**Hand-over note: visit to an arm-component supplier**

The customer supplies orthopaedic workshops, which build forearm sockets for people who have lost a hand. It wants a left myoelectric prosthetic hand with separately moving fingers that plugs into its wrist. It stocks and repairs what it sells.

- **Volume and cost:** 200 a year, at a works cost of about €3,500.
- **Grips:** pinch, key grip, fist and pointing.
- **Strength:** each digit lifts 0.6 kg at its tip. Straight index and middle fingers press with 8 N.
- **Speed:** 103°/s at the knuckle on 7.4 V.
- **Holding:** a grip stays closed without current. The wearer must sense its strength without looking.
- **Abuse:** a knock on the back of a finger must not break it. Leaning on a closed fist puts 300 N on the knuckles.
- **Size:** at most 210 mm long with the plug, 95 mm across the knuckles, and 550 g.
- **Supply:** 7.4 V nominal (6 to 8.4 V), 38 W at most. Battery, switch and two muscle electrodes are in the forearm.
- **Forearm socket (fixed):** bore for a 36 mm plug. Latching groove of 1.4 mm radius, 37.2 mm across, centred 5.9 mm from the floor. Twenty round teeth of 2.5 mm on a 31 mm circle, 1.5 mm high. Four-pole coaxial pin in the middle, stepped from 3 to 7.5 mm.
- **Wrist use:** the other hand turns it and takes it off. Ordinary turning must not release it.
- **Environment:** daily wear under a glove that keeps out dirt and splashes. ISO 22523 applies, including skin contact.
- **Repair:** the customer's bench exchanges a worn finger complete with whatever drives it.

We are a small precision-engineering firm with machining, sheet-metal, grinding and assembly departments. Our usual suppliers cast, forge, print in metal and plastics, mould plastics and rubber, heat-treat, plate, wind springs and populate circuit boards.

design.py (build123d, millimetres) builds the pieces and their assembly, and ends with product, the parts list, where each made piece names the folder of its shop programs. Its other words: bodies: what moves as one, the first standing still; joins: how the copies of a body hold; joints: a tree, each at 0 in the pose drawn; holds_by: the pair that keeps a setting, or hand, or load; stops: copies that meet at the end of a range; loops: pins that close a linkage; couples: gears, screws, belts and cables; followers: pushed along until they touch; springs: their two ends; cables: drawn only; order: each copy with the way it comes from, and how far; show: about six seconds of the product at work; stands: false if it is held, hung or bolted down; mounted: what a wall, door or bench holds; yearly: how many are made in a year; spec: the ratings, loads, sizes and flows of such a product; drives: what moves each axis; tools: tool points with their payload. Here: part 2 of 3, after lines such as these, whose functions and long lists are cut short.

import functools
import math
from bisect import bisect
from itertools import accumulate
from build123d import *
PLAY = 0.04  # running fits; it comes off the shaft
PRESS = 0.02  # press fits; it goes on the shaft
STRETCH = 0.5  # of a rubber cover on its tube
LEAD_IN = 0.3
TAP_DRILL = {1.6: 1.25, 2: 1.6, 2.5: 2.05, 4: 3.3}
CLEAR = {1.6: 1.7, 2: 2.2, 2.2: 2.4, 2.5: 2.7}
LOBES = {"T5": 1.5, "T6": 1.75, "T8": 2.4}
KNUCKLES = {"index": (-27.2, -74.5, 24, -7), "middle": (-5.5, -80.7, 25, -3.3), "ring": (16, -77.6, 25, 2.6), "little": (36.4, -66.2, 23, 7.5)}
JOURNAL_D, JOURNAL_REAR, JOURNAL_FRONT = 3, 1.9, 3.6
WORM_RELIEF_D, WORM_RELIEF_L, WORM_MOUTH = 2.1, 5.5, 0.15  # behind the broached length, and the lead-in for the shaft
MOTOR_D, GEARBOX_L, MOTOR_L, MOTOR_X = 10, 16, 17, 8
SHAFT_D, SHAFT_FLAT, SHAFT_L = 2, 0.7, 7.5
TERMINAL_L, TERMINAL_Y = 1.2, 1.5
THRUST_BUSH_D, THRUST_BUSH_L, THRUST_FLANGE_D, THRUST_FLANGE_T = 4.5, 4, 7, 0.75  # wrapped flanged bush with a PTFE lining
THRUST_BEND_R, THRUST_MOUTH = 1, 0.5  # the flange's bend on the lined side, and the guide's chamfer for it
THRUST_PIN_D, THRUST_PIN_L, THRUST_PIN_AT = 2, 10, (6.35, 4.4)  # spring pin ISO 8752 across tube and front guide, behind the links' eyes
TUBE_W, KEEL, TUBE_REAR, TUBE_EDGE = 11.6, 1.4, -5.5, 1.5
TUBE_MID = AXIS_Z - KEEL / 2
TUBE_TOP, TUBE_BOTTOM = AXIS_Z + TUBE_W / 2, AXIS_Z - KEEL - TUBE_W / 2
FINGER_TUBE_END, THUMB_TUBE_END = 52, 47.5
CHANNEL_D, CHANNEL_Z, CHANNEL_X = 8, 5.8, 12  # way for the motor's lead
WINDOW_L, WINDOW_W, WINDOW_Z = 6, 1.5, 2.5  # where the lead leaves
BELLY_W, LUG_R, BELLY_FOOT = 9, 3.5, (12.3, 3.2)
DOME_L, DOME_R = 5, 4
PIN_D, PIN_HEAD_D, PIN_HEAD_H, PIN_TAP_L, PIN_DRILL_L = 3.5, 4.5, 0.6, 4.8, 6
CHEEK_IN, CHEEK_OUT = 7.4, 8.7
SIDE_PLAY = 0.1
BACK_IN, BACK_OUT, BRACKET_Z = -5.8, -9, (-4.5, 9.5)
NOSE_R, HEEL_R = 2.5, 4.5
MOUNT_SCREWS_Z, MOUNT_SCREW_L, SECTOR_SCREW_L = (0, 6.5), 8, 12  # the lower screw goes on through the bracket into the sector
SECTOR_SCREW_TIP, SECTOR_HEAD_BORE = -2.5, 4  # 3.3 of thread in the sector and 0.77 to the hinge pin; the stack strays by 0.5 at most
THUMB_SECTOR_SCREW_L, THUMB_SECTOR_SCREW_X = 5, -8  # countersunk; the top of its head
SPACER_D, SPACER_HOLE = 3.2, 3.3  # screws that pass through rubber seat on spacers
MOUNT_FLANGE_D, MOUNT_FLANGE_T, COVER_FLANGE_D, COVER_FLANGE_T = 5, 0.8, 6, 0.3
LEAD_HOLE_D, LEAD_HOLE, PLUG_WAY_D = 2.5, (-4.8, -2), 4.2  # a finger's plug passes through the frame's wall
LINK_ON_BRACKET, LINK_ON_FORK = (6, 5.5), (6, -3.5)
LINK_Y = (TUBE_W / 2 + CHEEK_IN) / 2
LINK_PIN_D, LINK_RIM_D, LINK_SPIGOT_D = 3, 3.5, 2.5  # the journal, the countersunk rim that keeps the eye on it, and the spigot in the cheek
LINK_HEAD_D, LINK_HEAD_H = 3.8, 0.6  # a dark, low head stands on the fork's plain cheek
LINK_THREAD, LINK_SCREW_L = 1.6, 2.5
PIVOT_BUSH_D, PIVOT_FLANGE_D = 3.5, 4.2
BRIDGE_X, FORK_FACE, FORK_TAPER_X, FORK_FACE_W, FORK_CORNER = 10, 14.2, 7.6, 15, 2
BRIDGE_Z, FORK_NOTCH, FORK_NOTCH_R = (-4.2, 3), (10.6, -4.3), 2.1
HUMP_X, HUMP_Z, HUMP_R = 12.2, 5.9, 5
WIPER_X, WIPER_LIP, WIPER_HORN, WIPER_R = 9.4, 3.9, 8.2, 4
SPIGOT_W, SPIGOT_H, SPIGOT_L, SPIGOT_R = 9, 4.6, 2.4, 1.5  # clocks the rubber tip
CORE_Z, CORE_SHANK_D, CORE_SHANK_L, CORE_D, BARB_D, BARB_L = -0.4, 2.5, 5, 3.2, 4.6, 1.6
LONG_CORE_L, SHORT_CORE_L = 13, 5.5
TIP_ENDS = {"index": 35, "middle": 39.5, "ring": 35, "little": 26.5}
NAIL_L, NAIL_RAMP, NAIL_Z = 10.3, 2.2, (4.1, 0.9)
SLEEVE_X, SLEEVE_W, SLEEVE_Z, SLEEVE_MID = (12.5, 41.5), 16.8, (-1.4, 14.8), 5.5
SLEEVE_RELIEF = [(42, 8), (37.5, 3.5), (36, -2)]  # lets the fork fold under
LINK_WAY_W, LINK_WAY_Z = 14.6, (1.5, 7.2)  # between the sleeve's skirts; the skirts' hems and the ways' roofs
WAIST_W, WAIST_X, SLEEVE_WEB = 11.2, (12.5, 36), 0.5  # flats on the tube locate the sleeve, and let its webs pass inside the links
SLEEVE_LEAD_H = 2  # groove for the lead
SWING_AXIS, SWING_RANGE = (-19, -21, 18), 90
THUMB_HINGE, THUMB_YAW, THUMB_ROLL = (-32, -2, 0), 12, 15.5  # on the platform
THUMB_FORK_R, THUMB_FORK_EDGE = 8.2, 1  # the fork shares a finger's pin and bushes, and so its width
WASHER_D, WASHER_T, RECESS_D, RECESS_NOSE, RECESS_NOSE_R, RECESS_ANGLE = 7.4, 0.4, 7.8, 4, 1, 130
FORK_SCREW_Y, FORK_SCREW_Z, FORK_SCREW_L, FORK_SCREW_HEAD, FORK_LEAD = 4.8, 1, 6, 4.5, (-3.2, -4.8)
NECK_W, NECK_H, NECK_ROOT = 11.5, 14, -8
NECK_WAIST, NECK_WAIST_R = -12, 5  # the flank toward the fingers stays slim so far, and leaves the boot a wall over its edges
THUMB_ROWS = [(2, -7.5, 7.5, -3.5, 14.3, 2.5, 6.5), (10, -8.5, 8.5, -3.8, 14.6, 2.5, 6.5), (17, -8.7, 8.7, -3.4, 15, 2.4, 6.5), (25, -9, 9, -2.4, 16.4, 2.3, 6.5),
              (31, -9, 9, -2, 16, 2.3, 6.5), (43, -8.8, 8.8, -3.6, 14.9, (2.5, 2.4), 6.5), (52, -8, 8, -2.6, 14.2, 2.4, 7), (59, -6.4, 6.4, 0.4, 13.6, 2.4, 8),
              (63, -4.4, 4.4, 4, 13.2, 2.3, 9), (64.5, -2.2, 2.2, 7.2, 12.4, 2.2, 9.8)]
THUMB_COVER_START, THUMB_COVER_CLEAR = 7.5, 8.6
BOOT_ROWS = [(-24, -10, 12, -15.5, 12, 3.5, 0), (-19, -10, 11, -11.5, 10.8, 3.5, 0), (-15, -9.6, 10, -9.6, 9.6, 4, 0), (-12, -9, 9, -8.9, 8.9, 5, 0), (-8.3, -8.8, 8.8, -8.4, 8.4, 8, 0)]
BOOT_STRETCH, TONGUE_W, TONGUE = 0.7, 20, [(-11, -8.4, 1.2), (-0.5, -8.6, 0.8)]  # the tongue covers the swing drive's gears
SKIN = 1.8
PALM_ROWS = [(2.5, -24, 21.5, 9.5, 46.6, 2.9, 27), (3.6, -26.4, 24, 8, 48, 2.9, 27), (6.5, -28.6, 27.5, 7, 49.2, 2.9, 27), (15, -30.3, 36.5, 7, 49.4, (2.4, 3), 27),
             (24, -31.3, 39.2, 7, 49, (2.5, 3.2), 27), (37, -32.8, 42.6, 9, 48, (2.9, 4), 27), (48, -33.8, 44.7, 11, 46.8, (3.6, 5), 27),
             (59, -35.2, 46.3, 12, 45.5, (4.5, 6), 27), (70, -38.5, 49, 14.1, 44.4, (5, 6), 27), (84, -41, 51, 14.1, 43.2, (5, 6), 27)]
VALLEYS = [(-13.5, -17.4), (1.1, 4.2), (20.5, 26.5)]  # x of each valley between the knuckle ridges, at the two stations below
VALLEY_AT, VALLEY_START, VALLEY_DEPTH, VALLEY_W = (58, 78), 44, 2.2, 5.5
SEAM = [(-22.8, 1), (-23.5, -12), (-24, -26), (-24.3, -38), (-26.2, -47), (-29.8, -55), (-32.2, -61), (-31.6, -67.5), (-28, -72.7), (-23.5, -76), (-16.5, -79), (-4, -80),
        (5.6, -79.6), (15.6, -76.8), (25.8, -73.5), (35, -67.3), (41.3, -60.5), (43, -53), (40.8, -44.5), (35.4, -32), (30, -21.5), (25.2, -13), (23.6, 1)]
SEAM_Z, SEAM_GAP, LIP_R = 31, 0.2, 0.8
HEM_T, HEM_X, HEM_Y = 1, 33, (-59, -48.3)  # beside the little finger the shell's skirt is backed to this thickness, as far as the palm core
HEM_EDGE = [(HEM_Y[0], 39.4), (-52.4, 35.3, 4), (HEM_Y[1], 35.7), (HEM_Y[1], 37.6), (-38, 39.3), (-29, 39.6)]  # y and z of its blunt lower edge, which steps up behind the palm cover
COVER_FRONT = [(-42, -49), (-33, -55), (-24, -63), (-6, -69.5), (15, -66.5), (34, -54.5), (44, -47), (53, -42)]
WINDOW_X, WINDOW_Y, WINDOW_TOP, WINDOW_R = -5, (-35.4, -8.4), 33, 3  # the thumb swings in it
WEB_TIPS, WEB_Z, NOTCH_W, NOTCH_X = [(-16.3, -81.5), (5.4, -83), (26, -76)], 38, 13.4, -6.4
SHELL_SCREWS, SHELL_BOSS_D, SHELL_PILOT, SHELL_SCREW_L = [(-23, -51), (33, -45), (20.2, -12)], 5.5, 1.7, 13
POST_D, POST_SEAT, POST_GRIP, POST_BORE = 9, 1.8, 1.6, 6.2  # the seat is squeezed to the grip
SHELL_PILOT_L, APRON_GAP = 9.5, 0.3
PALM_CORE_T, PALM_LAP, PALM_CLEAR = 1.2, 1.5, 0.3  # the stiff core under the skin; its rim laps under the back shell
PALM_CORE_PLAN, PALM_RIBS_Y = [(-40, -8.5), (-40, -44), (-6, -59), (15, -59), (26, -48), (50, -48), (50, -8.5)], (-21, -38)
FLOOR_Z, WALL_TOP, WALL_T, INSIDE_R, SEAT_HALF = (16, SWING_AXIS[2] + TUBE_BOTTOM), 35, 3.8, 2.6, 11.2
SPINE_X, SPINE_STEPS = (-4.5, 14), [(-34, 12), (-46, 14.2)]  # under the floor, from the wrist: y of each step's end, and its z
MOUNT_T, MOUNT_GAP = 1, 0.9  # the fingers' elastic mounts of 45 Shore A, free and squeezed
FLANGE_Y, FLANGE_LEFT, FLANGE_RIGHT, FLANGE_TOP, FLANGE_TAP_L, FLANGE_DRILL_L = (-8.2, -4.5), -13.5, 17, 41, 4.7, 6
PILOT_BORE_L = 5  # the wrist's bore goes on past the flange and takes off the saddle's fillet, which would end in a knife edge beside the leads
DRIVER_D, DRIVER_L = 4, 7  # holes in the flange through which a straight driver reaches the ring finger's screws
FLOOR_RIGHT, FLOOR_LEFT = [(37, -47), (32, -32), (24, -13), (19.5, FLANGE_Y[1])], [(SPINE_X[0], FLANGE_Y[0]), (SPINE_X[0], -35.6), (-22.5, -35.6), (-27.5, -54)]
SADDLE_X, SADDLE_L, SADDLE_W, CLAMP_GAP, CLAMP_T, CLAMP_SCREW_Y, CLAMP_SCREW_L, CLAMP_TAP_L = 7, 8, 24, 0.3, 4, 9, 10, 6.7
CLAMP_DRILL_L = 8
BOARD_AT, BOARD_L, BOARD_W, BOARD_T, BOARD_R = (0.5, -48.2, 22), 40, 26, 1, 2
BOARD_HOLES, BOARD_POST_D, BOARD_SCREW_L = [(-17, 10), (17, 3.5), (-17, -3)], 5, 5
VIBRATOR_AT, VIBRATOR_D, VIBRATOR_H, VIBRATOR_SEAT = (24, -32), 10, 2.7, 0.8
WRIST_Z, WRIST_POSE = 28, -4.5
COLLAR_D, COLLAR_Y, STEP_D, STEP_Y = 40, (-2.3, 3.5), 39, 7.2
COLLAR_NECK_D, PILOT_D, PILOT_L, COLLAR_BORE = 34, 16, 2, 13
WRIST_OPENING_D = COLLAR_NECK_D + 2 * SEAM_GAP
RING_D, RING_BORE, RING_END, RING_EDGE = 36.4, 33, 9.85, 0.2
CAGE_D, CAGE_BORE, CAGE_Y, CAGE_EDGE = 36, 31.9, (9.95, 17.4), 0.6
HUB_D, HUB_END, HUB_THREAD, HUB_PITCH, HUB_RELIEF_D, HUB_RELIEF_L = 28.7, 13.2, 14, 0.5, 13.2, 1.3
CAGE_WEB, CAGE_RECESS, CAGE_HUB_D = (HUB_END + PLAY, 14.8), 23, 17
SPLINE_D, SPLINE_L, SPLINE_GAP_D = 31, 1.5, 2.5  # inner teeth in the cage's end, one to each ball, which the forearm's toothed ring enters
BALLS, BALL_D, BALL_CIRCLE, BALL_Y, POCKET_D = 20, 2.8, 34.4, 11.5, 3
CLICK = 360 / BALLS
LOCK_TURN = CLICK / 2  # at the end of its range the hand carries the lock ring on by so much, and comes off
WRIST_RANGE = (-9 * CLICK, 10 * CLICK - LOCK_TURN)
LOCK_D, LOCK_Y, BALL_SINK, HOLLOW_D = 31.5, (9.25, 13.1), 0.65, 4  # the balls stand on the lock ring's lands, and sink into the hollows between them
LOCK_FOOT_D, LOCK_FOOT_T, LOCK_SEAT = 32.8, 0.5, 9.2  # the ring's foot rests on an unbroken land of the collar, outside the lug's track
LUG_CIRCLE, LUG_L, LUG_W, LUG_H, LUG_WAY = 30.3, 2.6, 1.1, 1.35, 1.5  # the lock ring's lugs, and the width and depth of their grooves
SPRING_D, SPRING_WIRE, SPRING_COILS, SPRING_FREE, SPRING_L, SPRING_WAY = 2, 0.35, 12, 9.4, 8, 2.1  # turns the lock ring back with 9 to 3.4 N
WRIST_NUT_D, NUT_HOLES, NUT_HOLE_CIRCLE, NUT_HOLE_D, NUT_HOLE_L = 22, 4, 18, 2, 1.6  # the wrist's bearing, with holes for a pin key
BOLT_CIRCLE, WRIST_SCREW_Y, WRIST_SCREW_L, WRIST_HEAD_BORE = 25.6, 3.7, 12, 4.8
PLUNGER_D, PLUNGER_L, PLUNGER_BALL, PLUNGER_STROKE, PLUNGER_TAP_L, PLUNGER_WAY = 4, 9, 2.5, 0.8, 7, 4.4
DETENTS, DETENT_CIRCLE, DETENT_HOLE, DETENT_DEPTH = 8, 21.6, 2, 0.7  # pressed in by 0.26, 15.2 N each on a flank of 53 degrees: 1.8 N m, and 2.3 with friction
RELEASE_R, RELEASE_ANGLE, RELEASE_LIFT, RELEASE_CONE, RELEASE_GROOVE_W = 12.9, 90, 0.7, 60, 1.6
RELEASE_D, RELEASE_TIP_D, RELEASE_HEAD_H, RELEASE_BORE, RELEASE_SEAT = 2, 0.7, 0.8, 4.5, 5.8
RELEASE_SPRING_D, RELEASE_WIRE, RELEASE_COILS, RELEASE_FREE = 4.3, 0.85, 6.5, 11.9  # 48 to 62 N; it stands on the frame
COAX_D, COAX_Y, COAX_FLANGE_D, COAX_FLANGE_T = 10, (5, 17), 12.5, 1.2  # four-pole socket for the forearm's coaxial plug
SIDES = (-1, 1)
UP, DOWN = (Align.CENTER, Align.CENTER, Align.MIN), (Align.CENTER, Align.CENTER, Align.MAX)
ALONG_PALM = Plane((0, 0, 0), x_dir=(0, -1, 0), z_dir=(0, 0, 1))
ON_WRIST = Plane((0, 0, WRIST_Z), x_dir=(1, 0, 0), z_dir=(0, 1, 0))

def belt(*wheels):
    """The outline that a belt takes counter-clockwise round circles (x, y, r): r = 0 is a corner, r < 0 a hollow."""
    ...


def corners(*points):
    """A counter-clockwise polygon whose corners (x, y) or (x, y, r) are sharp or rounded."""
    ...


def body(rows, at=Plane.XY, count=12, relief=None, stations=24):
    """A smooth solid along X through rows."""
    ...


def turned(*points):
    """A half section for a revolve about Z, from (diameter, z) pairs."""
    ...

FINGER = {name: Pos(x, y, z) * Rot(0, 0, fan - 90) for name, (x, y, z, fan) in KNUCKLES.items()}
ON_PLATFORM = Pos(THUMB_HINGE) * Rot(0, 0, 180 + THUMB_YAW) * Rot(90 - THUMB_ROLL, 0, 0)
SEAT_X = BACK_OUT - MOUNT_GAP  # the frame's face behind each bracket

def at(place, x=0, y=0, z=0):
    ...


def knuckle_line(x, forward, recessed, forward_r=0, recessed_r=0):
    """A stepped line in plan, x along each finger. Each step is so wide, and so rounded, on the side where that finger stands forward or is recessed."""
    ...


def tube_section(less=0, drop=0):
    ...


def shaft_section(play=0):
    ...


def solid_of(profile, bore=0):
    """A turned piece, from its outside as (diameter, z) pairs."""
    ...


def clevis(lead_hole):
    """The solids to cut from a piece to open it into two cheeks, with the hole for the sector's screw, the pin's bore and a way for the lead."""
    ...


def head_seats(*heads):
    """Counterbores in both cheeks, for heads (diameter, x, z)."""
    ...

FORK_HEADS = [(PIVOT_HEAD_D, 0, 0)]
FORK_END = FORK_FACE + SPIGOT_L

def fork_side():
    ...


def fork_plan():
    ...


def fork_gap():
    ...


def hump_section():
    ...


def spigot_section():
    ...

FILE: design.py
def make_fork():
    with BuildPart() as fork:
        with BuildSketch(Plane.XZ):
            add(fork_side())
            Circle(PIVOT_BUSH_D / 2, mode=Mode.SUBTRACT)
            with Locations(LINK_ON_FORK):
                Circle(LINK_SPIGOT_D / 2, mode=Mode.SUBTRACT)
        extrude(amount=CHEEK_OUT, both=True)
        add(head_seats(*FORK_HEADS), mode=Mode.SUBTRACT)
        with BuildSketch():
            add(fork_plan())
            add(fork_gap(), mode=Mode.SUBTRACT)
        extrude(amount=FORK_END, both=True, mode=Mode.INTERSECT)
        with BuildSketch(Plane.YZ):  # the bridge's rounded shoulders
            with Locations((0, BRIDGE_Z[1])):
                Rectangle(3 * CHEEK_OUT, HUMP_Z, align=(Align.CENTER, Align.MIN))
            add(hump_section(), mode=Mode.SUBTRACT)
        extrude(amount=FORK_END, mode=Mode.SUBTRACT)
        with BuildSketch(Plane.YZ.offset(FORK_FACE)):
            Rectangle(3 * CHEEK_OUT, 3 * HUMP_Z)
            add(spigot_section(), mode=Mode.SUBTRACT)
        extrude(amount=SPIGOT_L, mode=Mode.SUBTRACT)
        with Locations(Plane((FORK_END, 0, CORE_Z), z_dir=(1, 0, 0))):
            Hole(CORE_SHANK_D / 2, FORK_END - BRIDGE_X)
    return fork.part


def make_wiper():
    """Closes the gap between the fork's bridge and the tube's cap."""
    low, back = BRIDGE_Z[1] + SIDE_PLAY, HUMP_X - SIDE_PLAY
    with BuildPart() as wiper:
        with BuildSketch(Plane.XZ):
            add(corners((WIPER_HORN, low), (back, low, FORK_NOTCH_R - SIDE_PLAY), (back, HUMP_Z), (WIPER_X, WIPER_LIP), (WIPER_HORN, WIPER_LIP)))
        extrude(amount=CHEEK_IN, both=True)
        with BuildSketch(Plane.YZ):
            add(hump_section())
        extrude(amount=FORK_END, mode=Mode.INTERSECT)
        with BuildSketch():
            with Locations((WIPER_X, 0)):
                RectangleRounded(WIPER_X, TUBE_W + 0.8, WIPER_R, align=(Align.MAX, Align.CENTER))
        extrude(amount=2 * HUMP_Z, mode=Mode.SUBTRACT)
    return wiper.part


def core_profile(length):
    return [(CORE_D, 0), (CORE_D, length - BARB_L), (BARB_D, length - BARB_L), (BARB_D, length - BARB_L + 0.3), (CORE_D - 0.6, length)]


CORE_SHANK = [(CORE_SHANK_D + PRESS - 0.2, -CORE_SHANK_L), (CORE_SHANK_D + PRESS, LEAD_IN - CORE_SHANK_L), (CORE_SHANK_D + PRESS, 0)]


def make_long_core():
    return solid_of([*CORE_SHANK, *core_profile(LONG_CORE_L)])


def make_short_core():
    return solid_of([*CORE_SHANK, *core_profile(SHORT_CORE_L)])


ON_FORK = Pos(FORK_END, 0, CORE_Z) * Rot(0, 90, 0)


def tip_form(end):
    """The outside of a fingertip, with its flat nail."""
    swell, half = (FORK_FACE + end - 6) / 2, FORK_FACE_W / 2 + 0.3
    rows = [(FORK_FACE, -half, half, -4.8, 6.3, (3.2, 4), 0), (swell, -7, 7, -5.6, 5.9, (2.8, 2.6), 0), (end - 6, -6.1, 6.1, -5.2, 5.3, (2.6, 2.3), 0),
            (end - 3, -5.3, 5.3, -4, 4.8, (2.5, 2.2), 0), (end - 1, -3.8, 3.8, -2.4, 3.8, (2.5, 2.2), 0.2), (end, -1.8, 1.8, -0.8, 2.2, (2.5, 2.2), 0.4)]
    root = end - NAIL_L
    with BuildPart() as tip:
        add(body(rows, stations=16))
        with BuildSketch(Plane.XZ):
            add(corners((root, NAIL_Z[0], 1.5), (end + 1, NAIL_Z[1]), (end + 1, 8), (root - 1.4, 8), (root - 1.4, NAIL_Z[0] + NAIL_RAMP)))
        extrude(amount=CHEEK_OUT, both=True, mode=Mode.SUBTRACT)
    return tip.part


def tip_socket(core_l):
    with BuildPart() as socket:
        with BuildSketch(Plane.YZ.offset(FORK_END)):
            add(spigot_section())
        extrude(amount=-2 * SPIGOT_L)
        add(ON_FORK * Solid.revolve(turned((0, 0), *core_profile(core_l), (0, core_l)), 360, Axis.Z))
    return socket.part


def fingertip(end, core_l):
    with BuildPart() as tip:
        add(tip_form(end))
        add(tip_socket(core_l), mode=Mode.SUBTRACT)
    return tip.part


def make_fingertip():
    return fingertip(TIP_ENDS["index"], LONG_CORE_L)


def make_long_fingertip():
    return fingertip(TIP_ENDS["middle"], LONG_CORE_L)


def make_short_fingertip():
    return fingertip(TIP_ENDS["little"], SHORT_CORE_L)


def sleeve_form():
    (start, end), half, (low, high) = SLEEVE_X, SLEEVE_W / 2, SLEEVE_Z
    rows = [(x, edge - half, half - edge, low + edge, high - edge, (2.3, 3.4), SLEEVE_MID) for x, edge in ((start, 0.35), (start + 1.5, 0), (end - 1.5, 0), (end, 0.35))]
    with BuildPart() as sleeve:
        add(body(rows))
        with BuildSketch(Plane.XZ):
            add(corners(*SLEEVE_RELIEF, (SLEEVE_RELIEF[0][0], SLEEVE_RELIEF[-1][1])))
        extrude(amount=SLEEVE_W, both=True, mode=Mode.SUBTRACT)
    return sleeve.part


def sleeve_room():
    """The sleeve grips the tube all round. On each side a skirt hangs over the link, whose way is open toward the palm from end to end."""
    (hem, roof), flat, skirt = LINK_WAY_Z, (WAIST_W - STRETCH) / 2, LINK_WAY_W / 2
    web, webs_end = flat + SLEEVE_WEB, WAIST_X[1] - SIDE_PLAY
    link_way = corners((web, -SLEEVE_W), (SLEEVE_W, -SLEEVE_W), (SLEEVE_W, hem), (skirt, hem), (skirt, roof, 0.6), (web, roof, 0.6))
    with BuildPart() as room:
        with BuildSketch(Plane.YZ):
            add(tube_section(STRETCH))
            Rectangle(2 * flat, 3 * TUBE_W, mode=Mode.INTERSECT)
            add([link_way, link_way.mirror(Plane.YZ)])
        extrude(amount=FINGER_TUBE_END)
        with BuildSketch(Plane.YZ.offset(webs_end)):  # the fork's eyes swing in here
            add(tube_section(STRETCH))
            with Locations((0, (hem + roof) / 2)):
                Rectangle(2 * LINK_Y, roof - hem)
        extrude(amount=FINGER_TUBE_END - webs_end)
        with Locations((0, 0, WINDOW_Z)):
            Box(CHANNEL_X + WINDOW_L, LINK_Y, SLEEVE_LEAD_H, align=(Align.MIN, Align.MAX, Align.CENTER))
    return room.part


def make_sleeve():
    with BuildPart() as sleeve:
        add(sleeve_form())
        add(sleeve_room(), mode=Mode.SUBTRACT)
    return sleeve.part


# ---------------------------------------------------------------- thumb
def thumb_fork_outline():
    return belt((-THUMB_FORK_R, -THUMB_FORK_R, 0), (0, 0, THUMB_FORK_R), (-THUMB_FORK_R, THUMB_FORK_R, 0))


def recess_outline():
    nose = Vector(RECESS_NOSE, 0).rotate(Axis.Z, RECESS_ANGLE)
    return belt((0, 0, RECESS_D / 2), (nose.X, nose.Y, RECESS_NOSE_R))


def make_thumb_fork():
    with BuildPart() as fork:
        with BuildSketch(Plane.XZ):
            add(thumb_fork_outline())
        extrude(amount=CHEEK_OUT, both=True)
        fillet([e for e in fork.edges() if abs(e.center().Y) > CHEEK_IN and e.center().X > 1 - THUMB_FORK_R], THUMB_FORK_EDGE)
        add(clevis(Plane((-THUMB_FORK_R, *FORK_LEAD), z_dir=(1, 0, 0))), mode=Mode.SUBTRACT)
        with BuildSketch(Plane.XZ.offset(-CHEEK_OUT)):
            add(recess_outline())
        extrude(amount=WASHER_T, mode=Mode.SUBTRACT)
        with Locations(Plane.YZ.offset(BACK_IN)):
            with Locations((-FORK_SCREW_Y, FORK_SCREW_Z), (FORK_SCREW_Y, FORK_SCREW_Z)):
                CounterSinkHole(CLEAR[2] / 2, FORK_SCREW_HEAD / 2, depth=THUMB_FORK_R + BACK_IN, counter_sink_angle=90)  # ISO 10642 M2
        with Locations(Plane.ZY.offset(-THUMB_SECTOR_SCREW_X)):  # the sector's screw, from behind
            CounterSinkHole(CLEAR[2] / 2, FORK_SCREW_HEAD / 2, depth=THUMB_SECTOR_SCREW_L, counter_sink_angle=90)
    return fork.part


def make_thumb_washer():
    with BuildPart() as washer:
        Cylinder(WASHER_D / 2, WASHER_T, align=UP)
        Hole(PIN_D / 2)
    return washer.part


NECK_END = Plane(ON_PLATFORM * Pos(-THUMB_FORK_R, 0, 0) * Plane.YZ.location)  # the face that the thumb's fork is screwed to
NECK_LEAD = tuple(round(v, 1) for v in tuple(NECK_END.from_local_coords(FORK_LEAD))[1:])
NECK_Z = (THUMB_HINGE[2] - NECK_H / 2, THUMB_HINGE[2] + NECK_H / 2)


def platform_side():
    return belt((THUMB_HINGE[0], NECK_Z[0], 0), (BACK_OUT, NECK_Z[0] + 3, 3), (0, 0, HEEL_R), (BACK_OUT, NECK_Z[1] - 3, 3), (THUMB_HINGE[0], NECK_Z[1], 0))


def platform_plan(less=0):
    half = CHEEK_OUT - less / 2
    ends = [NECK_END.origin + Vector(0, side * (NECK_W - less) / 2).rotate(Axis.Z, THUMB_YAW) for side in (1, -1)]
    return corners(*[(p.X, p.Y) for p in ends], (NECK_WAIST, ends[-1].Y, NECK_WAIST_R), (NECK_ROOT, -half), (HEEL_R + 1, -half), (HEEL_R + 1, half), (BACK_OUT, half))


def make_thumb_platform():
    """Swings on the fixed drive's pin and carries the thumb's fork on its neck."""
    with BuildPart() as platform:
        with BuildSketch(Plane.XZ):
            add(platform_side())
        extrude(amount=NECK_H, both=True)
        with BuildSketch():
            add(platform_plan())
        extrude(amount=NECK_H, both=True, mode=Mode.INTERSECT)
        add(clevis(Plane((-30, *NECK_LEAD), z_dir=(1, 0, 0))), mode=Mode.SUBTRACT)
        with BuildSketch(Plane.ZY.offset(SECTOR_SCREW_L - SECTOR_SCREW_TIP)):  # for the head of the sector's screw
            Circle(SECTOR_HEAD_BORE / 2)
        extrude(amount=NECK_H, mode=Mode.SUBTRACT)
        with Locations(NECK_END):
            with Locations((-FORK_SCREW_Y, FORK_SCREW_Z), (FORK_SCREW_Y, FORK_SCREW_Z)):
                Hole(2 / 2, PIN_TAP_L)
                Hole(TAP_DRILL[2] / 2, PIN_DRILL_L)
    return platform.part


def boot_form():
    with BuildPart() as boot:
        add(body(BOOT_ROWS, count=20, stations=12))
        with BuildSketch(Plane(ON_PLATFORM.inverse() * Plane.XZ.location)):
            add(belt(*TONGUE))
        extrude(amount=TONGUE_W / 2, both=True)
    return boot.part


def boot_room():
    with BuildPart() as room:
        with BuildSketch(Plane.XY.offset(NECK_Z[0] + BOOT_STRETCH / 2)):
            add(platform_plan(BOOT_STRETCH))
        extrude(amount=NECK_H - BOOT_STRETCH)
    return ON_PLATFORM.inverse() * room.part


def make_thumb_boot():
    with BuildPart() as boot:
        add(boot_form())
        add(boot_room(), mode=Mode.SUBTRACT)
    return boot.part


def thumb_form():
    with BuildPart() as thumb:
        add(body(THUMB_ROWS))
        with BuildSketch(Plane.XZ):  # clear of the fork
            Circle(THUMB_COVER_CLEAR)
            with Locations((THUMB_COVER_START, 0)):
                Rectangle(2 * THUMB_COVER_CLEAR, THUMB_COVER_CLEAR, align=(Align.MAX, Align.MAX))
        extrude(amount=2 * CHEEK_OUT, both=True, mode=Mode.SUBTRACT)
    return thumb.part


def thumb_room():
    with BuildPart() as room:
        with BuildSketch(Plane.YZ.offset(2 * TUBE_REAR)):
            add(tube_section(STRETCH))
        extrude(amount=THUMB_TUBE_END + DOME_L - 2 * TUBE_REAR)
        fillet(room.faces().sort_by(Axis.X)[-1].edges(), DOME_R)
        with BuildSketch(Plane.XZ):  # for the belly and the lead
            Polygon((2 * TUBE_REAR, -0.8), (BELLY_FOOT[0] - 3, -0.8), (CHANNEL_X + WINDOW_L, WINDOW_Z), (CHANNEL_X + WINDOW_L, TUBE_MID - 2), (2 * TUBE_REAR, TUBE_MID - 2), align=None)
        extrude(amount=BELLY_W / 2 + 1.2, both=True)
    return room.part


def make_thumb_cover():
    with BuildPart() as cover:
        add(thumb_form())
        add(thumb_room(), mode=Mode.SUBTRACT)
    return cover.part


# ---------------------------------------------------------------- frame
SADDLE_TOP = SWING_AXIS[2] + TUBE_TOP - CLAMP_GAP
CLAMP_SCREWS = [(SADDLE_X, SWING_AXIS[1] + side * CLAMP_SCREW_Y) for side in (-1, 1)]
BOARD_POSTS = [(BOARD_AT[0] + x, BOARD_AT[1] + y) for x, y in BOARD_HOLES]
WRIST_SCREWS = [tuple(Vector(BOLT_CIRCLE / 2, 0).rotate(Axis.Z, 45 + 90 * k))[:2] for k in range(4)]


WALL_FRONT = knuckle_line(SEAT_X, CHEEK_OUT, SEAT_HALF, 0, INSIDE_R)
WALL_BACK = knuckle_line(SEAT_X - WALL_T, CHEEK_OUT - 2.5, CHEEK_OUT, INSIDE_R, 0)
SADDLE_LEFT, SADDLE_RIGHT = SADDLE_X - SADDLE_L / 2, SADDLE_X + SADDLE_L / 2
DRIVER_WAYS = [at(FINGER["ring"], KNUCKLES["ring"][1] - FLANGE_Y[0], 0, z)[::2] for z in MOUNT_SCREWS_Z]


def wall_outline():
    return corners(*WALL_FRONT, *WALL_BACK[::-1])


def floor_outline():
    right, left = ([(*p, INSIDE_R) for p in points] for points in (FLOOR_RIGHT, FLOOR_LEFT))
    return corners(*WALL_FRONT, WALL_BACK[-1], *right, (FLANGE_LEFT, FLANGE_Y[1]), (FLANGE_LEFT, FLANGE_Y[0]), *left, WALL_BACK[0])


def flange_outline():
    return corners((FLANGE_LEFT, FLANGE_Y[0]), (FLANGE_RIGHT, FLANGE_Y[0]), (FLANGE_RIGHT, FLANGE_Y[1]), (FLANGE_LEFT, FLANGE_Y[1]))


def saddle_outlines():
    """A post on each side of the swing drive's tube; the one near the wrist runs into the flange."""
    y, half = SWING_AXIS[1], TUBE_W / 2 + PLAY
    front = corners((SADDLE_LEFT, y - SADDLE_W / 2, 1), (SADDLE_RIGHT, y - SADDLE_W / 2, 1), (SADDLE_RIGHT, y - half), (SADDLE_LEFT, y - half))
    rear = corners((FLANGE_LEFT, FLANGE_Y[0]), (SADDLE_LEFT, FLANGE_Y[0], INSIDE_R), (SADDLE_LEFT, y + half), (SADDLE_RIGHT, y + half), (SADDLE_RIGHT, FLANGE_Y[0], INSIDE_R),
                   (FLANGE_RIGHT, FLANGE_Y[0]), (FLANGE_RIGHT, FLANGE_Y[1]), (FLANGE_LEFT, FLANGE_Y[1]))
    return [front, rear]


def spine_outline(end, grow=0):
    left, right = SPINE_X[0] - grow, SPINE_X[1] + grow
    return corners((left, end - grow, INSIDE_R), (right, end - grow, INSIDE_R), (right, FLANGE_Y[1]), (left, FLANGE_Y[1]))


def make_frame():
    """The spine carries the floor past the thumb's window: 200 MPa at most with 350 N on the knuckles, against 500."""
    low, top = FLOOR_Z
    with BuildPart() as frame:
        for outline, height in ((floor_outline(), top), (wall_outline(), WALL_TOP), (flange_outline(), FLANGE_TOP), (saddle_outlines(), SADDLE_TOP), *[(spine_outline(end), z) for end, z in SPINE_STEPS]):
            with BuildSketch(Plane.XY.offset(low)):
                add(outline)
            extrude(amount=height - low)
        with BuildSketch(Plane.XZ.offset(-FLANGE_Y[1])):
            with Locations(*map(tuple, DRIVER_WAYS)):
                Circle(DRIVER_D / 2)
        extrude(amount=DRIVER_L, mode=Mode.SUBTRACT)
        with Locations(*[(*p, SADDLE_TOP) for p in CLAMP_SCREWS]):
            Cylinder(2.5 / 2, CLAMP_TAP_L, align=DOWN, mode=Mode.SUBTRACT)
            Cylinder(TAP_DRILL[2.5] / 2, CLAMP_DRILL_L, align=DOWN, mode=Mode.SUBTRACT)
        with Locations(*[(*p, low) for p in BOARD_POSTS]):
            Cylinder(BOARD_POST_D / 2, BOARD_AT[2] - low, align=UP)
            Hole(2 / 2, BOARD_AT[2] - low)
        with Locations(*[(*p, top) for p in SHELL_SCREWS]):
            Hole(CLEAR[2.2] / 2, top - low)
        with Locations((*VIBRATOR_AT, top)):
            Hole((VIBRATOR_D + 0.2) / 2, VIBRATOR_SEAT)
        with Locations(ON_WRIST.offset(FLANGE_Y[1])):
            Cylinder(PILOT_D / 2, PILOT_BORE_L, align=DOWN, mode=Mode.SUBTRACT)
            with Locations(*WRIST_SCREWS):
                Cylinder(2.5 / 2, FLANGE_TAP_L, align=DOWN, mode=Mode.SUBTRACT)
                Cylinder(TAP_DRILL[2.5] / 2, FLANGE_DRILL_L, align=DOWN, mode=Mode.SUBTRACT)
        for place in FINGER.values():
            with BuildSketch(Plane(place * Plane.YZ.offset(SEAT_X).location)):
                with Locations(*[(0, z) for z in MOUNT_SCREWS_Z]):
                    Circle(SPACER_HOLE / 2)
                with Locations(LEAD_HOLE):
                    Circle(PLUG_WAY_D / 2)
            extrude(amount=WALL_T + 1.5, both=True, mode=Mode.SUBTRACT)
    return frame.part


MOUNT_Z = (FLOOR_Z[1] + 0.5, WALL_TOP - 0.5)


def mount_ways(name):
    """Slots for a finger's spacers and its lead, open above."""
    ways = []
    for y, z in ((0, MOUNT_SCREWS_Z[0]), LEAD_HOLE):
        slot = Plane.YZ.offset(SEAT_X - 1) * belt((y, z, SPACER_HOLE / 2), (y, WALL_TOP, SPACER_HOLE / 2))
        ways.append(FINGER[name] * Solid.extrude(slot, (MOUNT_T + 2, 0, 0)))
    return ways


def mount_outline():
    front = knuckle_line(SEAT_X + MOUNT_T, CHEEK_OUT + MOUNT_T, SEAT_HALF - MOUNT_T, 0, INSIDE_R - MOUNT_T)
    return corners(*front[:6], *WALL_FRONT[5::-1])

def make_finger_mount():
    """One elastic seat for the index, middle and ring fingers."""
    with BuildPart() as mount:
        with BuildSketch(Plane.XY.offset(MOUNT_Z[0])):
            add(mount_outline())
        extrude(amount=MOUNT_Z[1] - MOUNT_Z[0])
        for name in ("index", "middle", "ring"):
            add(mount_ways(name), mode=Mode.SUBTRACT)
    return mount.part


def little_mount_outline():
    with BuildSketch() as pad:
        with Locations((0, sum(BRACKET_Z) / 2)):
            RectangleRounded(2 * CHEEK_OUT - 1, BRACKET_Z[1] - BRACKET_Z[0], 1)
        with Locations(*[(0, z) for z in MOUNT_SCREWS_Z], LEAD_HOLE):
            Circle(SPACER_HOLE / 2, mode=Mode.SUBTRACT)
    return pad.face()


def make_little_finger_mount():
    with BuildPart() as mount:
        extrude(little_mount_outline(), amount=MOUNT_T)
    return mount.part


def spacer_profile(length, flange_d, flange_t):
    """The underside of its flange lies on z = 0."""
    return [(SPACER_D, -length), (SPACER_D, 0), (flange_d, 0), (flange_d, flange_t)]


MOUNT_SPACER, COVER_SPACER = spacer_profile(WALL_T + MOUNT_GAP, MOUNT_FLANGE_D, MOUNT_FLANGE_T), spacer_profile(POST_GRIP, COVER_FLANGE_D, COVER_FLANGE_T)


def make_mount_spacer():
    return solid_of(MOUNT_SPACER, CLEAR[2])


def make_cover_spacer():
    return solid_of(COVER_SPACER, CLEAR[2.2])


def clamp_outline():
    with BuildSketch() as plate:
        RectangleRounded(SADDLE_L, SADDLE_W, 2)
    return plate.face()


def make_tube_clamp():
    with BuildPart() as clamp:
        extrude(clamp_outline(), amount=CLAMP_T)
        with Locations(*[(0, side * CLAMP_SCREW_Y, CLAMP_T) for side in SIDES]):
            Hole(CLEAR[2.5] / 2)
    return clamp.part


def make_main_board():
    with BuildPart() as board:
        with BuildSketch():
            RectangleRounded(BOARD_L, BOARD_W, BOARD_R)
            with Locations(*BOARD_HOLES):
                Circle(CLEAR[2] / 2, mode=Mode.SUBTRACT)
        extrude(amount=BOARD_T)
    return board.part


# ---------------------------------------------------------------- back shell and palm cover
def valleys(along, x):
    fade = min(max((along - VALLEY_START) / (VALLEY_AT[1] - VALLEY_START), 0), 1)
    share = (along - VALLEY_AT[0]) / (VALLEY_AT[1] - VALLEY_AT[0])
    return VALLEY_DEPTH * fade * fade * (3 - 2 * fade) * sum(math.exp(-(((x - a - (b - a) * share) / VALLEY_W) ** 2)) for a, b in VALLEYS)


@functools.cache
def palm_body(wall=0):
    """The skin of the hand, or what lies wall below it."""
    rows = [(x, y0 + wall, y1 - wall, z0 + wall, z1 - wall, *rest) for x, y0, y1, z0, z1, *rest in PALM_ROWS]
    if wall:
        x, y0, y1, z0, z1, *rest = rows[2]
        rows = [(rows[0][0] + wall, y0 + 2, y1 - 3.5, z0 + 0.8, z1 - 1, *rest), (x + 1, y0, y1, z0, z1, *rest), *rows[3:]]
    return body(rows, ALONG_PALM, count=36, relief=valleys, stations=30)


def shell_plan(grow=0):
    ring = [Vector(p) for p in SEAM]
    outward = [(ring[min(k + 1, len(ring) - 1)] - ring[max(k - 1, 0)]).normalized().rotate(Axis.Z, -90) for k in range(len(ring))]
    seam = Edge.make_spline([p + n * grow for p, n in zip(ring, outward)])
    return Face(Wire([seam, Edge.make_line(seam @ 1, seam @ 0)]))


def shell_zone(grow=0):
    return Solid.extrude(Pos(0, 0, SEAM_Z - grow) * shell_plan(grow), (0, 0, SEAM_Z))


def wrist_opening():
    return Solid.make_cylinder(WRIST_OPENING_D / 2, 8, ON_WRIST.offset(FLANGE_Y[1] - 0.5))


def make_back_shell():
    wall_back = knuckle_line(SEAT_X - WALL_T / 2, CHEEK_OUT, CHEEK_OUT + 1)
    with BuildPart() as apron:  # lies over the knuckle wall, and reaches between the fingers as webs
        with BuildSketch(Plane.XY.offset(WALL_TOP + APRON_GAP)):
            first, last = at(FINGER["index"], NOTCH_X, -3)[:2], at(FINGER["little"], NOTCH_X, 3)[:2]
            webs = [p for x, y in WEB_TIPS for p in ((x - 6, y + 3), (x, y, 1.5), (x + 6, y + 3))]
            add(corners(tuple(first), *webs, tuple(last), tuple(at(FINGER["little"], SEAT_X - WALL_T / 2, 3)[:2]), *wall_back[-2:0:-1], tuple(at(FINGER["index"], SEAT_X - WALL_T / 2, -3)[:2])))
            for name, (x, y, z, fan) in KNUCKLES.items():
                with Locations(Pos(*at(FINGER[name], NOTCH_X)[:2]) * Rot(0, 0, fan - 90)):
                    RectangleRounded(2 * NOTCH_W, NOTCH_W, 2, align=(Align.MIN, Align.CENTER), mode=Mode.SUBTRACT)
        extrude(amount=WALL_TOP / 2)
        with Locations((0, 0, WEB_Z)):
            above = Box(200, 200, WALL_TOP, align=UP, mode=Mode.PRIVATE)
        add(above.cut(shell_zone(-0.6)), mode=Mode.SUBTRACT)
        with Locations(*[(*p, FLOOR_Z[1]) for p in SHELL_SCREWS]):
            Cylinder(SHELL_BOSS_D / 2, FLANGE_TOP, align=UP)
            Cylinder(SHELL_PILOT / 2, SHELL_PILOT_L, align=UP, mode=Mode.SUBTRACT)
        add(palm_body(SKIN / 2), mode=Mode.INTERSECT)
    with BuildPart() as hem:
        with Locations((HEM_X, HEM_Y[0], SEAM_Z)):
            Box(HEM_X, HEM_Y[1] - HEM_Y[0], SEAM_Z, align=Align.MIN)
        add(shell_zone(-HEM_T), mode=Mode.SUBTRACT)
    with BuildPart() as shell:
        add(palm_body())
        add(shell_zone(), mode=Mode.INTERSECT)
        fillet(shell.edges().filter_by(lambda e: e.center().Z > SEAM_Z + 1).sort_by(SortBy.LENGTH)[-1], LIP_R)
        add(palm_body(SKIN) - hem.part, mode=Mode.SUBTRACT)
        with BuildSketch(Plane.YZ.offset(HEM_X)):
            add(corners((HEM_EDGE[0][0], SEAM_Z), (HEM_EDGE[-1][0], SEAM_Z), *HEM_EDGE[::-1]))
        extrude(amount=HEM_X, mode=Mode.SUBTRACT)
        add(wrist_opening(), mode=Mode.SUBTRACT)
        add(apron.part)
    return shell.part


def thumb_window():
    with BuildPart() as window:
        with Locations((WINDOW_X, WINDOW_Y[0], WINDOW_TOP)):
            Box(40, WINDOW_Y[1] - WINDOW_Y[0], 40, align=(Align.MAX, Align.MIN, Align.MAX))
        fillet(window.edges(), WINDOW_R)
    return window.part


def palm_openings():
    """What is cut from the skin to leave the palm cover: the back shell's place, the knuckles, the thumb's window, the wrist and the screws' wells."""
    front = Edge.make_spline([Vector(p) for p in COVER_FRONT])
    beyond = Face(Wire([front, *Wire.make_polygon([front @ 1, (60, -100), (-50, -100), front @ 0], close=False).edges()]))
    seat = FLOOR_Z[0] - POST_SEAT
    return [shell_zone(SEAM_GAP), Solid.extrude(Pos(0, 0, -5) * beyond, (0, 0, 60)), thumb_window(), wrist_opening(),
            *[Solid.make_cylinder(POST_BORE / 2, seat + 5, Plane((*p, -5))) for p in SHELL_SCREWS]]


def palm_room():
    with BuildPart() as room:
        add(palm_body(SKIN))
        with Locations(*[(*p, FLOOR_Z[0]) for p in SHELL_SCREWS]):  # posts under the frame
            Cylinder(POST_D / 2, 2 * FLOOR_Z[0], align=DOWN, mode=Mode.SUBTRACT)
            Cylinder(SPACER_HOLE / 2, POST_SEAT, align=DOWN)
    return room.part


def make_palm_cover():
    with BuildPart() as cover:
        add(palm_body())
        for opening in palm_openings():
            add(opening, mode=Mode.SUBTRACT)
        add(palm_room(), mode=Mode.SUBTRACT)
    return cover.part


def make_palm_core():
    """The skin is pulled over it, and the skin's posts are squeezed into its holes. Its ribs bear on the frame, and its rim closes the seam from inside."""
    skin, floor = SKIN + SIDE_PLAY, floor_outline()
    with BuildPart() as hollow:
        add(Pos(0, -PALM_CORE_T / 2, 0) * palm_body(skin + PALM_CORE_T))
        for y, top in zip(PALM_RIBS_Y, (FLOOR_Z[0], SEAM_Z)):
            with Locations((0, y, top)):
                Box(100, PALM_CORE_T, top, align=DOWN, mode=Mode.SUBTRACT)
    with BuildPart() as core:
        add(palm_body(skin))
        with BuildSketch():
            Polygon(*PALM_CORE_PLAN, align=None)
        extrude(amount=2 * SEAM_Z, mode=Mode.INTERSECT)
        add([hollow.part, shell_zone(-PALM_LAP), thumb_window()], mode=Mode.SUBTRACT)
        with BuildSketch(Plane.XY.offset(FLOOR_Z[0])):  # the frame's way in
            add(floor)
            offset(amount=PALM_CLEAR)
        extrude(amount=2 * SEAM_Z, mode=Mode.SUBTRACT)
        for end, z in SPINE_STEPS:
            with BuildSketch(Plane.XY.offset(z)):
                add(spine_outline(end, 2 * PALM_CLEAR))
            extrude(amount=SEAM_Z - z, mode=Mode.SUBTRACT)
        with Locations(*[(*p, FLOOR_Z[0] + PALM_CLEAR) for p in SHELL_SCREWS]):  # the skin's posts
            Cylinder((POST_D - STRETCH) / 2, FLOOR_Z[0], align=DOWN, mode=Mode.SUBTRACT)
    return core.part


# ---------------------------------------------------------------- wrist
# The forearm's socket keys the cage by its teeth, and its groove holds the balls, which stand out on the lock ring's lands. At the end of the wrist's turn the collar carries the
# ring on by half a click: the balls sink flush, and the hand comes off or goes in. That last click is nearly twice as hard as the others. One click back lets the spring return the ring, which drives the balls out
PLUNGERS = [tuple(Vector(DETENT_CIRCLE / 2, 0).rotate(Axis.Z, 90 * k + side * CLICK))[:2] for k in range(DETENTS // 2) for side in SIDES]
BALL_ANGLE, LOCK_BORE = WRIST_POSE - 90, HUB_D + SIDE_PLAY
HOLLOW_CIRCLE = BALL_CIRCLE - BALL_D - 2 * BALL_SINK + HOLLOW_D
STOP_LUG, SPRING_LUG = BALL_ANGLE - CLICK + 180, BALL_ANGLE - CLICK  # on the cage's side; the collar's lug lies behind the first
LUG_REACH = math.degrees((LUG_L - LUG_WAY) / LUG_CIRCLE)  # from a lug's middle to the centre of the groove's end that it meets
TRACK = (STOP_LUG - WRIST_RANGE[1] - LUG_REACH, STOP_LUG - WRIST_RANGE[0] + LUG_REACH)
LUG_WAYS = [(STOP_LUG - LUG_REACH, STOP_LUG + LOCK_TURN + LUG_REACH), (SPRING_LUG - 2 * LUG_REACH, SPRING_LUG + LOCK_TURN + 2 * LUG_REACH)]
SPRING_SEAT_R, SPRING_R = LUG_WAY / 2, 14.4  # the spring lies as a chord, between the ends of the release pin's groove
SPRING_ANGLE = SPRING_LUG + math.degrees(math.atan2(LUG_L - LUG_W, LUG_CIRCLE) + math.asin((SPRING_L + LUG_W) / math.hypot(LUG_L - LUG_W, LUG_CIRCLE)))
SPRING_AT = Rot(0, 0, SPRING_ANGLE) * Pos(SPRING_R, -SPRING_L / 2, CAGE_WEB[0] + SPRING_WAY / 2) * Rot(-90, 0, 0)
RELEASE_AT, RELEASE_SPRING_L = Rot(0, 0, RELEASE_ANGLE) * Pos(RELEASE_R, 0), RELEASE_SEAT - RELEASE_HEAD_H - FLANGE_Y[1]
RELEASE_GROOVE, RELEASE_SLOPE = (RELEASE_ANGLE + WRIST_RANGE[0], RELEASE_ANGLE + WRIST_RANGE[1] - LOCK_TURN), math.tan(math.radians(RELEASE_CONE / 2))
RELEASE_GROOVE_DEPTH = RELEASE_GROOVE_W / 2 / RELEASE_SLOPE
COLLAR_FRONT = [(HUB_THREAD - 2 * LEAD_IN, CAGE_Y[1]), (HUB_THREAD, CAGE_Y[1] - LEAD_IN), (HUB_THREAD, HUB_END), (HUB_D - 2 * LEAD_IN, HUB_END), (HUB_D, HUB_END - LEAD_IN), (HUB_D, LOCK_SEAT),
                (LOCK_FOOT_D, LOCK_SEAT), (RING_BORE + 3 * PRESS, LOCK_SEAT - LEAD_IN), (RING_BORE + 3 * PRESS, STEP_Y), (STEP_D - 2.4, STEP_Y), (STEP_D, COLLAR_Y[1] + 1.2), (STEP_D, COLLAR_Y[1]),
                (COLLAR_D - 0.8, COLLAR_Y[1]), (COLLAR_D, COLLAR_Y[1] - 0.4)]
COLLAR_BACK = [(PILOT_D - PLAY - 2 * LEAD_IN, FLANGE_Y[1] - PILOT_L), (PILOT_D - PLAY, FLANGE_Y[1] - PILOT_L + LEAD_IN), (PILOT_D - PLAY, FLANGE_Y[1]), (COLLAR_NECK_D, FLANGE_Y[1]),
               (COLLAR_NECK_D, COLLAR_Y[0]), (COLLAR_D - 0.8, COLLAR_Y[0]), (COLLAR_D, COLLAR_Y[0] + 0.4)]


def lug_way(start, end):
    """A groove for a lug, between two angles."""
    with BuildSketch() as groove:
        SlotArc(Edge.make_circle(LUG_CIRCLE / 2, start_angle=start, end_angle=end), LUG_WAY)
    return groove.face()


def lug_outline(angle):
    with BuildSketch() as lug:
        with PolarLocations(LUG_CIRCLE / 2, 1, angle):
            SlotOverall(LUG_L, LUG_W, rotation=90)
    return lug.face()


def spring_pocket():
    """The spring's end seats on its two far corners."""
    seat = SPRING_SEAT_R - math.sqrt(SPRING_SEAT_R ** 2 - (SPRING_SEAT_R - (SPRING_WAY - SPRING_D) / 2) ** 2)
    with BuildSketch() as pocket:
        RectangleRounded(SPRING_WAY, SPRING_L + 2 * seat, SPRING_SEAT_R)
    middle = (SPRING_AT * Pos(0, 0, SPRING_L / 2)).position
    return Pos(middle.X, middle.Y) * Rot(0, 0, SPRING_ANGLE) * pocket.face()


def make_wrist_collar():
    track = lug_way(*TRACK)
    with BuildPart() as collar:
        revolve(turned((COAX_D, CAGE_Y[1]), *COLLAR_FRONT, *COLLAR_BACK[::-1], (COLLAR_BORE, COLLAR_BACK[0][1]), (COLLAR_BORE, COAX_Y[0]), (COAX_D, COAX_Y[0])), Axis.Z)
        with BuildSketch(Plane.XY.offset(LOCK_SEAT)):  # its ends limit the wrist's turn
            add(track)
        extrude(amount=-LUG_WAY, mode=Mode.SUBTRACT)
        with BuildSketch(Plane.XY.offset(HUB_END)):  # relief for the nut's thread
            Circle(HUB_THREAD)
            Circle(HUB_RELIEF_D / 2, mode=Mode.SUBTRACT)
        extrude(amount=HUB_RELIEF_L, mode=Mode.SUBTRACT)
        with Locations(RELEASE_AT * Pos(0, 0, RELEASE_SEAT)):
            Cylinder(RELEASE_D / 2, COLLAR_D, align=UP, mode=Mode.SUBTRACT)
            Cylinder(RELEASE_BORE / 2, COLLAR_D, align=DOWN, mode=Mode.SUBTRACT)
        with Locations(*[(*p, HUB_END) for p in WRIST_SCREWS]):
            CounterBoreHole(CLEAR[2.5] / 2, WRIST_HEAD_BORE / 2, HUB_END - WRIST_SCREW_Y)
        with Locations(*[(*p, HUB_END) for p in PLUNGERS]):
            Cylinder(PLUNGER_D / 2, PLUNGER_L, align=DOWN, mode=Mode.SUBTRACT)
        with Locations(*[(*p, HUB_END - PLUNGER_TAP_L) for p in PLUNGERS]):
            Cylinder(PLUNGER_WAY / 2, COLLAR_D, align=DOWN, mode=Mode.SUBTRACT)
    return collar.part


def make_gold_ring():
    with BuildPart() as ring:
        with Locations((0, 0, STEP_Y)):
            Cylinder(RING_D / 2, RING_END - STEP_Y, align=UP)
        Hole(RING_BORE / 2)
        chamfer(ring.edges().filter_by(GeomType.CIRCLE), RING_EDGE)
    return ring.part


def make_lock_ring():
    low, high = LOCK_Y
    lugs = [(lug_outline(STOP_LUG), low, -LUG_H), (lug_outline(STOP_LUG), high, LUG_H), (lug_outline(SPRING_LUG), high, LUG_H)]
    with BuildPart() as ring:
        with BuildSketch(Plane.XY.offset(low)):
            Circle(LOCK_D / 2)
            Circle(LOCK_BORE / 2, mode=Mode.SUBTRACT)
            with PolarLocations(HOLLOW_CIRCLE / 2, BALLS, BALL_ANGLE - LOCK_TURN):
                Circle(HOLLOW_D / 2, mode=Mode.SUBTRACT)
        extrude(amount=high - low)
        with BuildSketch(Plane.XY.offset(low)):
            Circle(LOCK_FOOT_D / 2)
            Circle(LOCK_BORE / 2, mode=Mode.SUBTRACT)
        extrude(amount=LOCK_FOOT_T)
        for outline, face, height in lugs:
            with BuildSketch(Plane.XY.offset(face)):
                add(outline)
            extrude(amount=height)
    return ring.part


def coil_spring(d, wire, length):
    with BuildPart() as spring:
        Cylinder(d / 2, length, align=UP)
        Hole(d / 2 - wire)
    return spring.part


def make_lock_spring():
    return coil_spring(SPRING_D, SPRING_WIRE, SPRING_L)


def make_release_spring():
    return coil_spring(RELEASE_SPRING_D, RELEASE_WIRE, RELEASE_SPRING_L)


RELEASE_TIP = CAGE_WEB[0] + RELEASE_LIFT
RELEASE_PIN = [(RELEASE_TIP_D, RELEASE_TIP), (RELEASE_D - PLAY, RELEASE_TIP - (RELEASE_D - PLAY - RELEASE_TIP_D) / 2 / RELEASE_SLOPE), (RELEASE_D - PLAY, RELEASE_SEAT),
               (RELEASE_SPRING_D, RELEASE_SEAT), (RELEASE_SPRING_D, RELEASE_SEAT - RELEASE_HEAD_H)]
WRIST_NUT = [(CAGE_HUB_D - PLAY - LEAD_IN, HUB_END), (CAGE_HUB_D - PLAY, HUB_END + LEAD_IN), (CAGE_HUB_D - PLAY, CAGE_WEB[1]), (WRIST_NUT_D, CAGE_WEB[1]),
             (WRIST_NUT_D, CAGE_Y[1] - LEAD_IN), (WRIST_NUT_D - 2 * LEAD_IN, CAGE_Y[1])]


def make_release_pin():
    return solid_of(RELEASE_PIN)


def make_wrist_nut():
    """Screwed tight on the hub's face. The cage turns on its greased bronze sleeve, and the plungers press the cage's ground web on its flange; the sleeve's length leaves 0.04 of float."""
    with BuildPart() as nut:
        add(solid_of(WRIST_NUT, HUB_THREAD))
        with BuildSketch(Plane.XY.offset(CAGE_Y[1])):
            with PolarLocations(NUT_HOLE_CIRCLE / 2, NUT_HOLES):
                Circle(NUT_HOLE_D / 2)
        extrude(amount=-NUT_HOLE_L, mode=Mode.SUBTRACT)
    return nut.part


def release_groove():
    """A vee with a cone at each end."""
    (start, end), face, half = RELEASE_GROOVE, CAGE_WEB[0], RELEASE_GROOVE_W / 2
    vee = turned((2 * (RELEASE_R - half), face), (2 * (RELEASE_R + half), face), (2 * RELEASE_R, face + RELEASE_GROOVE_DEPTH))
    cones = [Rot(0, 0, angle) * Pos(RELEASE_R, 0, face) * Rot(0, 0, turn) * Solid.make_cone(half, 0, RELEASE_GROOVE_DEPTH, angle=180) for angle, turn in ((start, 180), (end, 0))]
    return [Rot(0, 0, start) * Solid.revolve(vee, end - start, Axis.Z), *cones]


SPLINE_Y = CAGE_Y[1] - SPLINE_L
CAGE_END = [(SPLINE_D, CAGE_Y[1]), (SPLINE_D, SPLINE_Y), (CAGE_RECESS, SPLINE_Y), (CAGE_RECESS, CAGE_WEB[1])]
WINDOW_CIRCLES = (BALL_CIRCLE, BALL_CIRCLE - 2 * BALL_SINK)


def make_ball_cage():
    """Its windows keep the balls and let them sink. Its web is the detent ring, and holds the lock ring's stop and spring and the release pin's groove."""
    ways = [*[(lug_way(*ends), LUG_WAY) for ends in LUG_WAYS], (spring_pocket(), SPRING_WAY)]
    with BuildPart() as cage:
        revolve(turned((CAGE_BORE, CAGE_Y[0]), (CAGE_D, CAGE_Y[0]), (CAGE_D, CAGE_Y[1] - CAGE_EDGE), (CAGE_D - 2 * CAGE_EDGE, CAGE_Y[1]), *CAGE_END,
                       (CAGE_HUB_D, CAGE_WEB[1]), (CAGE_HUB_D, CAGE_WEB[0]), (CAGE_BORE, CAGE_WEB[0])), Axis.Z)
        for circle in WINDOW_CIRCLES:
            with Locations((0, 0, BALL_Y)):
                with PolarLocations(circle / 2, BALLS, BALL_ANGLE):
                    Cylinder(POCKET_D / 2, POCKET_D, align=DOWN, mode=Mode.SUBTRACT)
                    Sphere(POCKET_D / 2, mode=Mode.SUBTRACT)
        with BuildSketch(Plane.XY.offset(CAGE_WEB[0])):
            with PolarLocations(DETENT_CIRCLE / 2, BALLS):
                Circle(DETENT_HOLE / 2)
        extrude(amount=DETENT_DEPTH, mode=Mode.SUBTRACT)
        add(release_groove(), mode=Mode.SUBTRACT)
        for outline, depth in ways:
            with BuildSketch(Plane.XY.offset(CAGE_WEB[0])):
                add(outline)
            extrude(amount=depth, mode=Mode.SUBTRACT)
        with BuildSketch(Plane.XY.offset(SPLINE_Y)):
            with PolarLocations(SPLINE_D / 2, BALLS):
                Circle(SPLINE_GAP_D / 2)
        extrude(amount=SPLINE_L, mode=Mode.SUBTRACT)
    return cage.part


# ---------------------------------------------------------------- bought parts
def make_gearmotor():
    r, back = MOTOR_D / 2 - 0.01, MOTOR_X + GEARBOX_L + MOTOR_L
    with BuildPart() as motor:
        revolve(turned((SHAFT_D, MOTOR_X), (2 * r, MOTOR_X), (2 * r, MOTOR_X + GEARBOX_L - 0.3), (2 * r - 0.6, MOTOR_X + GEARBOX_L), (2 * r, MOTOR_X + GEARBOX_L + 0.3),
                       (2 * r, back - 0.4), (2 * r - 0.8, back), (0, back), (0, MOTOR_X + 3), (SHAFT_D, MOTOR_X + 3)), Axis.Z)
        with Locations((-TERMINAL_Y, -2.5, back), (TERMINAL_Y, -2.5, back)):
            Box(0.3, 1.2, TERMINAL_L, align=UP)
    return motor.part


def make_gearmotor_shaft():
    with BuildPart() as shaft:
        with Locations((0, 0, MOTOR_X - 0.2)):
            Cylinder((SHAFT_D - PLAY) / 2, 3.1, align=UP)
        with BuildSketch(Plane.XY.offset(MOTOR_X)):
            add(shaft_section(PLAY))
        extrude(amount=-SHAFT_L)
        chamfer(shaft.faces().sort_by(Axis.Z)[0].edges(), WORM_MOUTH)
    return shaft.part


def make_thrust_bush():
    """Rolled from strip: the flat of its flange begins beyond the bend."""
    bore, outer, end = JOURNAL_D / 2, (THRUST_BUSH_D + PRESS) / 2, THRUST_FLANGE_T - THRUST_BUSH_L
    strip = corners((bore, end), (outer - 0.1, end), (outer, end + LEAD_IN), (outer, 0, THRUST_BEND_R - THRUST_FLANGE_T), (THRUST_FLANGE_D / 2, 0),
                    (THRUST_FLANGE_D / 2, THRUST_FLANGE_T), (bore, THRUST_FLANGE_T, THRUST_BEND_R))
    with BuildPart() as bush:
        revolve(Plane.XZ * strip, Axis.Z)
    return bush.part


def make_thrust_pin():
    wall = 0.4
    with BuildPart() as pin:
        Cylinder(THRUST_PIN_D / 2, THRUST_PIN_L)
        chamfer(pin.edges().filter_by(GeomType.CIRCLE), 0.45, wall / 2)
        Hole(THRUST_PIN_D / 2 - wall)
        with Locations((THRUST_PIN_D / 2, 0, 0)):  # its slot lies in the line of the load
            Box(THRUST_PIN_D, 0.24, THRUST_PIN_L, mode=Mode.SUBTRACT)
    return pin.part


def socket_screw(d, length, head_d, head_h, key, rounding=0.2):
    with BuildPart() as screw:
        Cylinder(head_d / 2, head_h, align=UP)
        fillet(screw.edges().sort_by(Axis.Z)[-1], rounding)
        Cylinder(d / 2, length, align=DOWN)
        chamfer(screw.edges().sort_by(Axis.Z)[0], 0.12 * d)
        with BuildSketch(Plane.XY.offset(head_h)):
            RegularPolygon(key / 2, 6, major_radius=False)
        extrude(amount=-0.55 * head_h, mode=Mode.SUBTRACT)
    return screw.part


def lobed_screw(d, length, head_d, head_h, points, depth, rounding=0.3):
    """Its hexalobular socket (ISO 10664) is so wide over the points."""
    lobes = belt(*[(*tuple(Vector(circle * points, 0).rotate(Axis.Z, 60 * k + turn))[:2], r * points) for k in range(6) for circle, turn, r in ((0.4, 0, 0.1), (0.52, 30, -0.16))])
    with BuildPart() as screw:
        Cylinder(head_d / 2, head_h, align=UP)
        fillet(screw.edges().sort_by(Axis.Z)[-1], rounding)
        Cylinder(d / 2, length, align=DOWN)
        chamfer(screw.edges().sort_by(Axis.Z)[0], 0.12 * d)
        with BuildSketch(Plane.XY.offset(head_h)):
            add(lobes)
        extrude(amount=-depth, mode=Mode.SUBTRACT)
    return screw.part


def make_pin_screw():
    return lobed_screw(2, 4, 4.4, 0.9, LOBES["T8"], 0.5, 0.4)


def make_link_screw():
    return lobed_screw(LINK_THREAD, LINK_SCREW_L, LINK_HEAD_D, LINK_HEAD_H, LOBES["T5"], 0.35)


def make_mount_screw():
    return lobed_screw(2, MOUNT_SCREW_L, 3.8, 1.55, LOBES["T6"], 0.8)


def make_sector_screw():
    return lobed_screw(2, SECTOR_SCREW_L, 3.8, 1.55, LOBES["T6"], 0.8)


def make_board_screw():
    return socket_screw(2, BOARD_SCREW_L, 3.8, 2, 1.5)


def make_clamp_screw():
    return socket_screw(2.5, CLAMP_SCREW_L, 4.5, 2.5, 2)


def make_wrist_screw():
    return socket_screw(2.5, WRIST_SCREW_L, 4.5, 2.5, 2)


def countersunk_screw(length):
    with BuildPart() as screw:
        revolve(turned((0, 0), (4.48, 0), (2, -1.24), (2, 0.2 - length), (1.6, -length), (0, -length)), Axis.Z)
        with BuildSketch():
            RegularPolygon(1.3 / 2, 6, major_radius=False)
        extrude(amount=-0.88, mode=Mode.SUBTRACT)
    return screw.part


def make_fork_screw():
    return countersunk_screw(FORK_SCREW_L)


def make_thumb_sector_screw():
    return countersunk_screw(THUMB_SECTOR_SCREW_L)
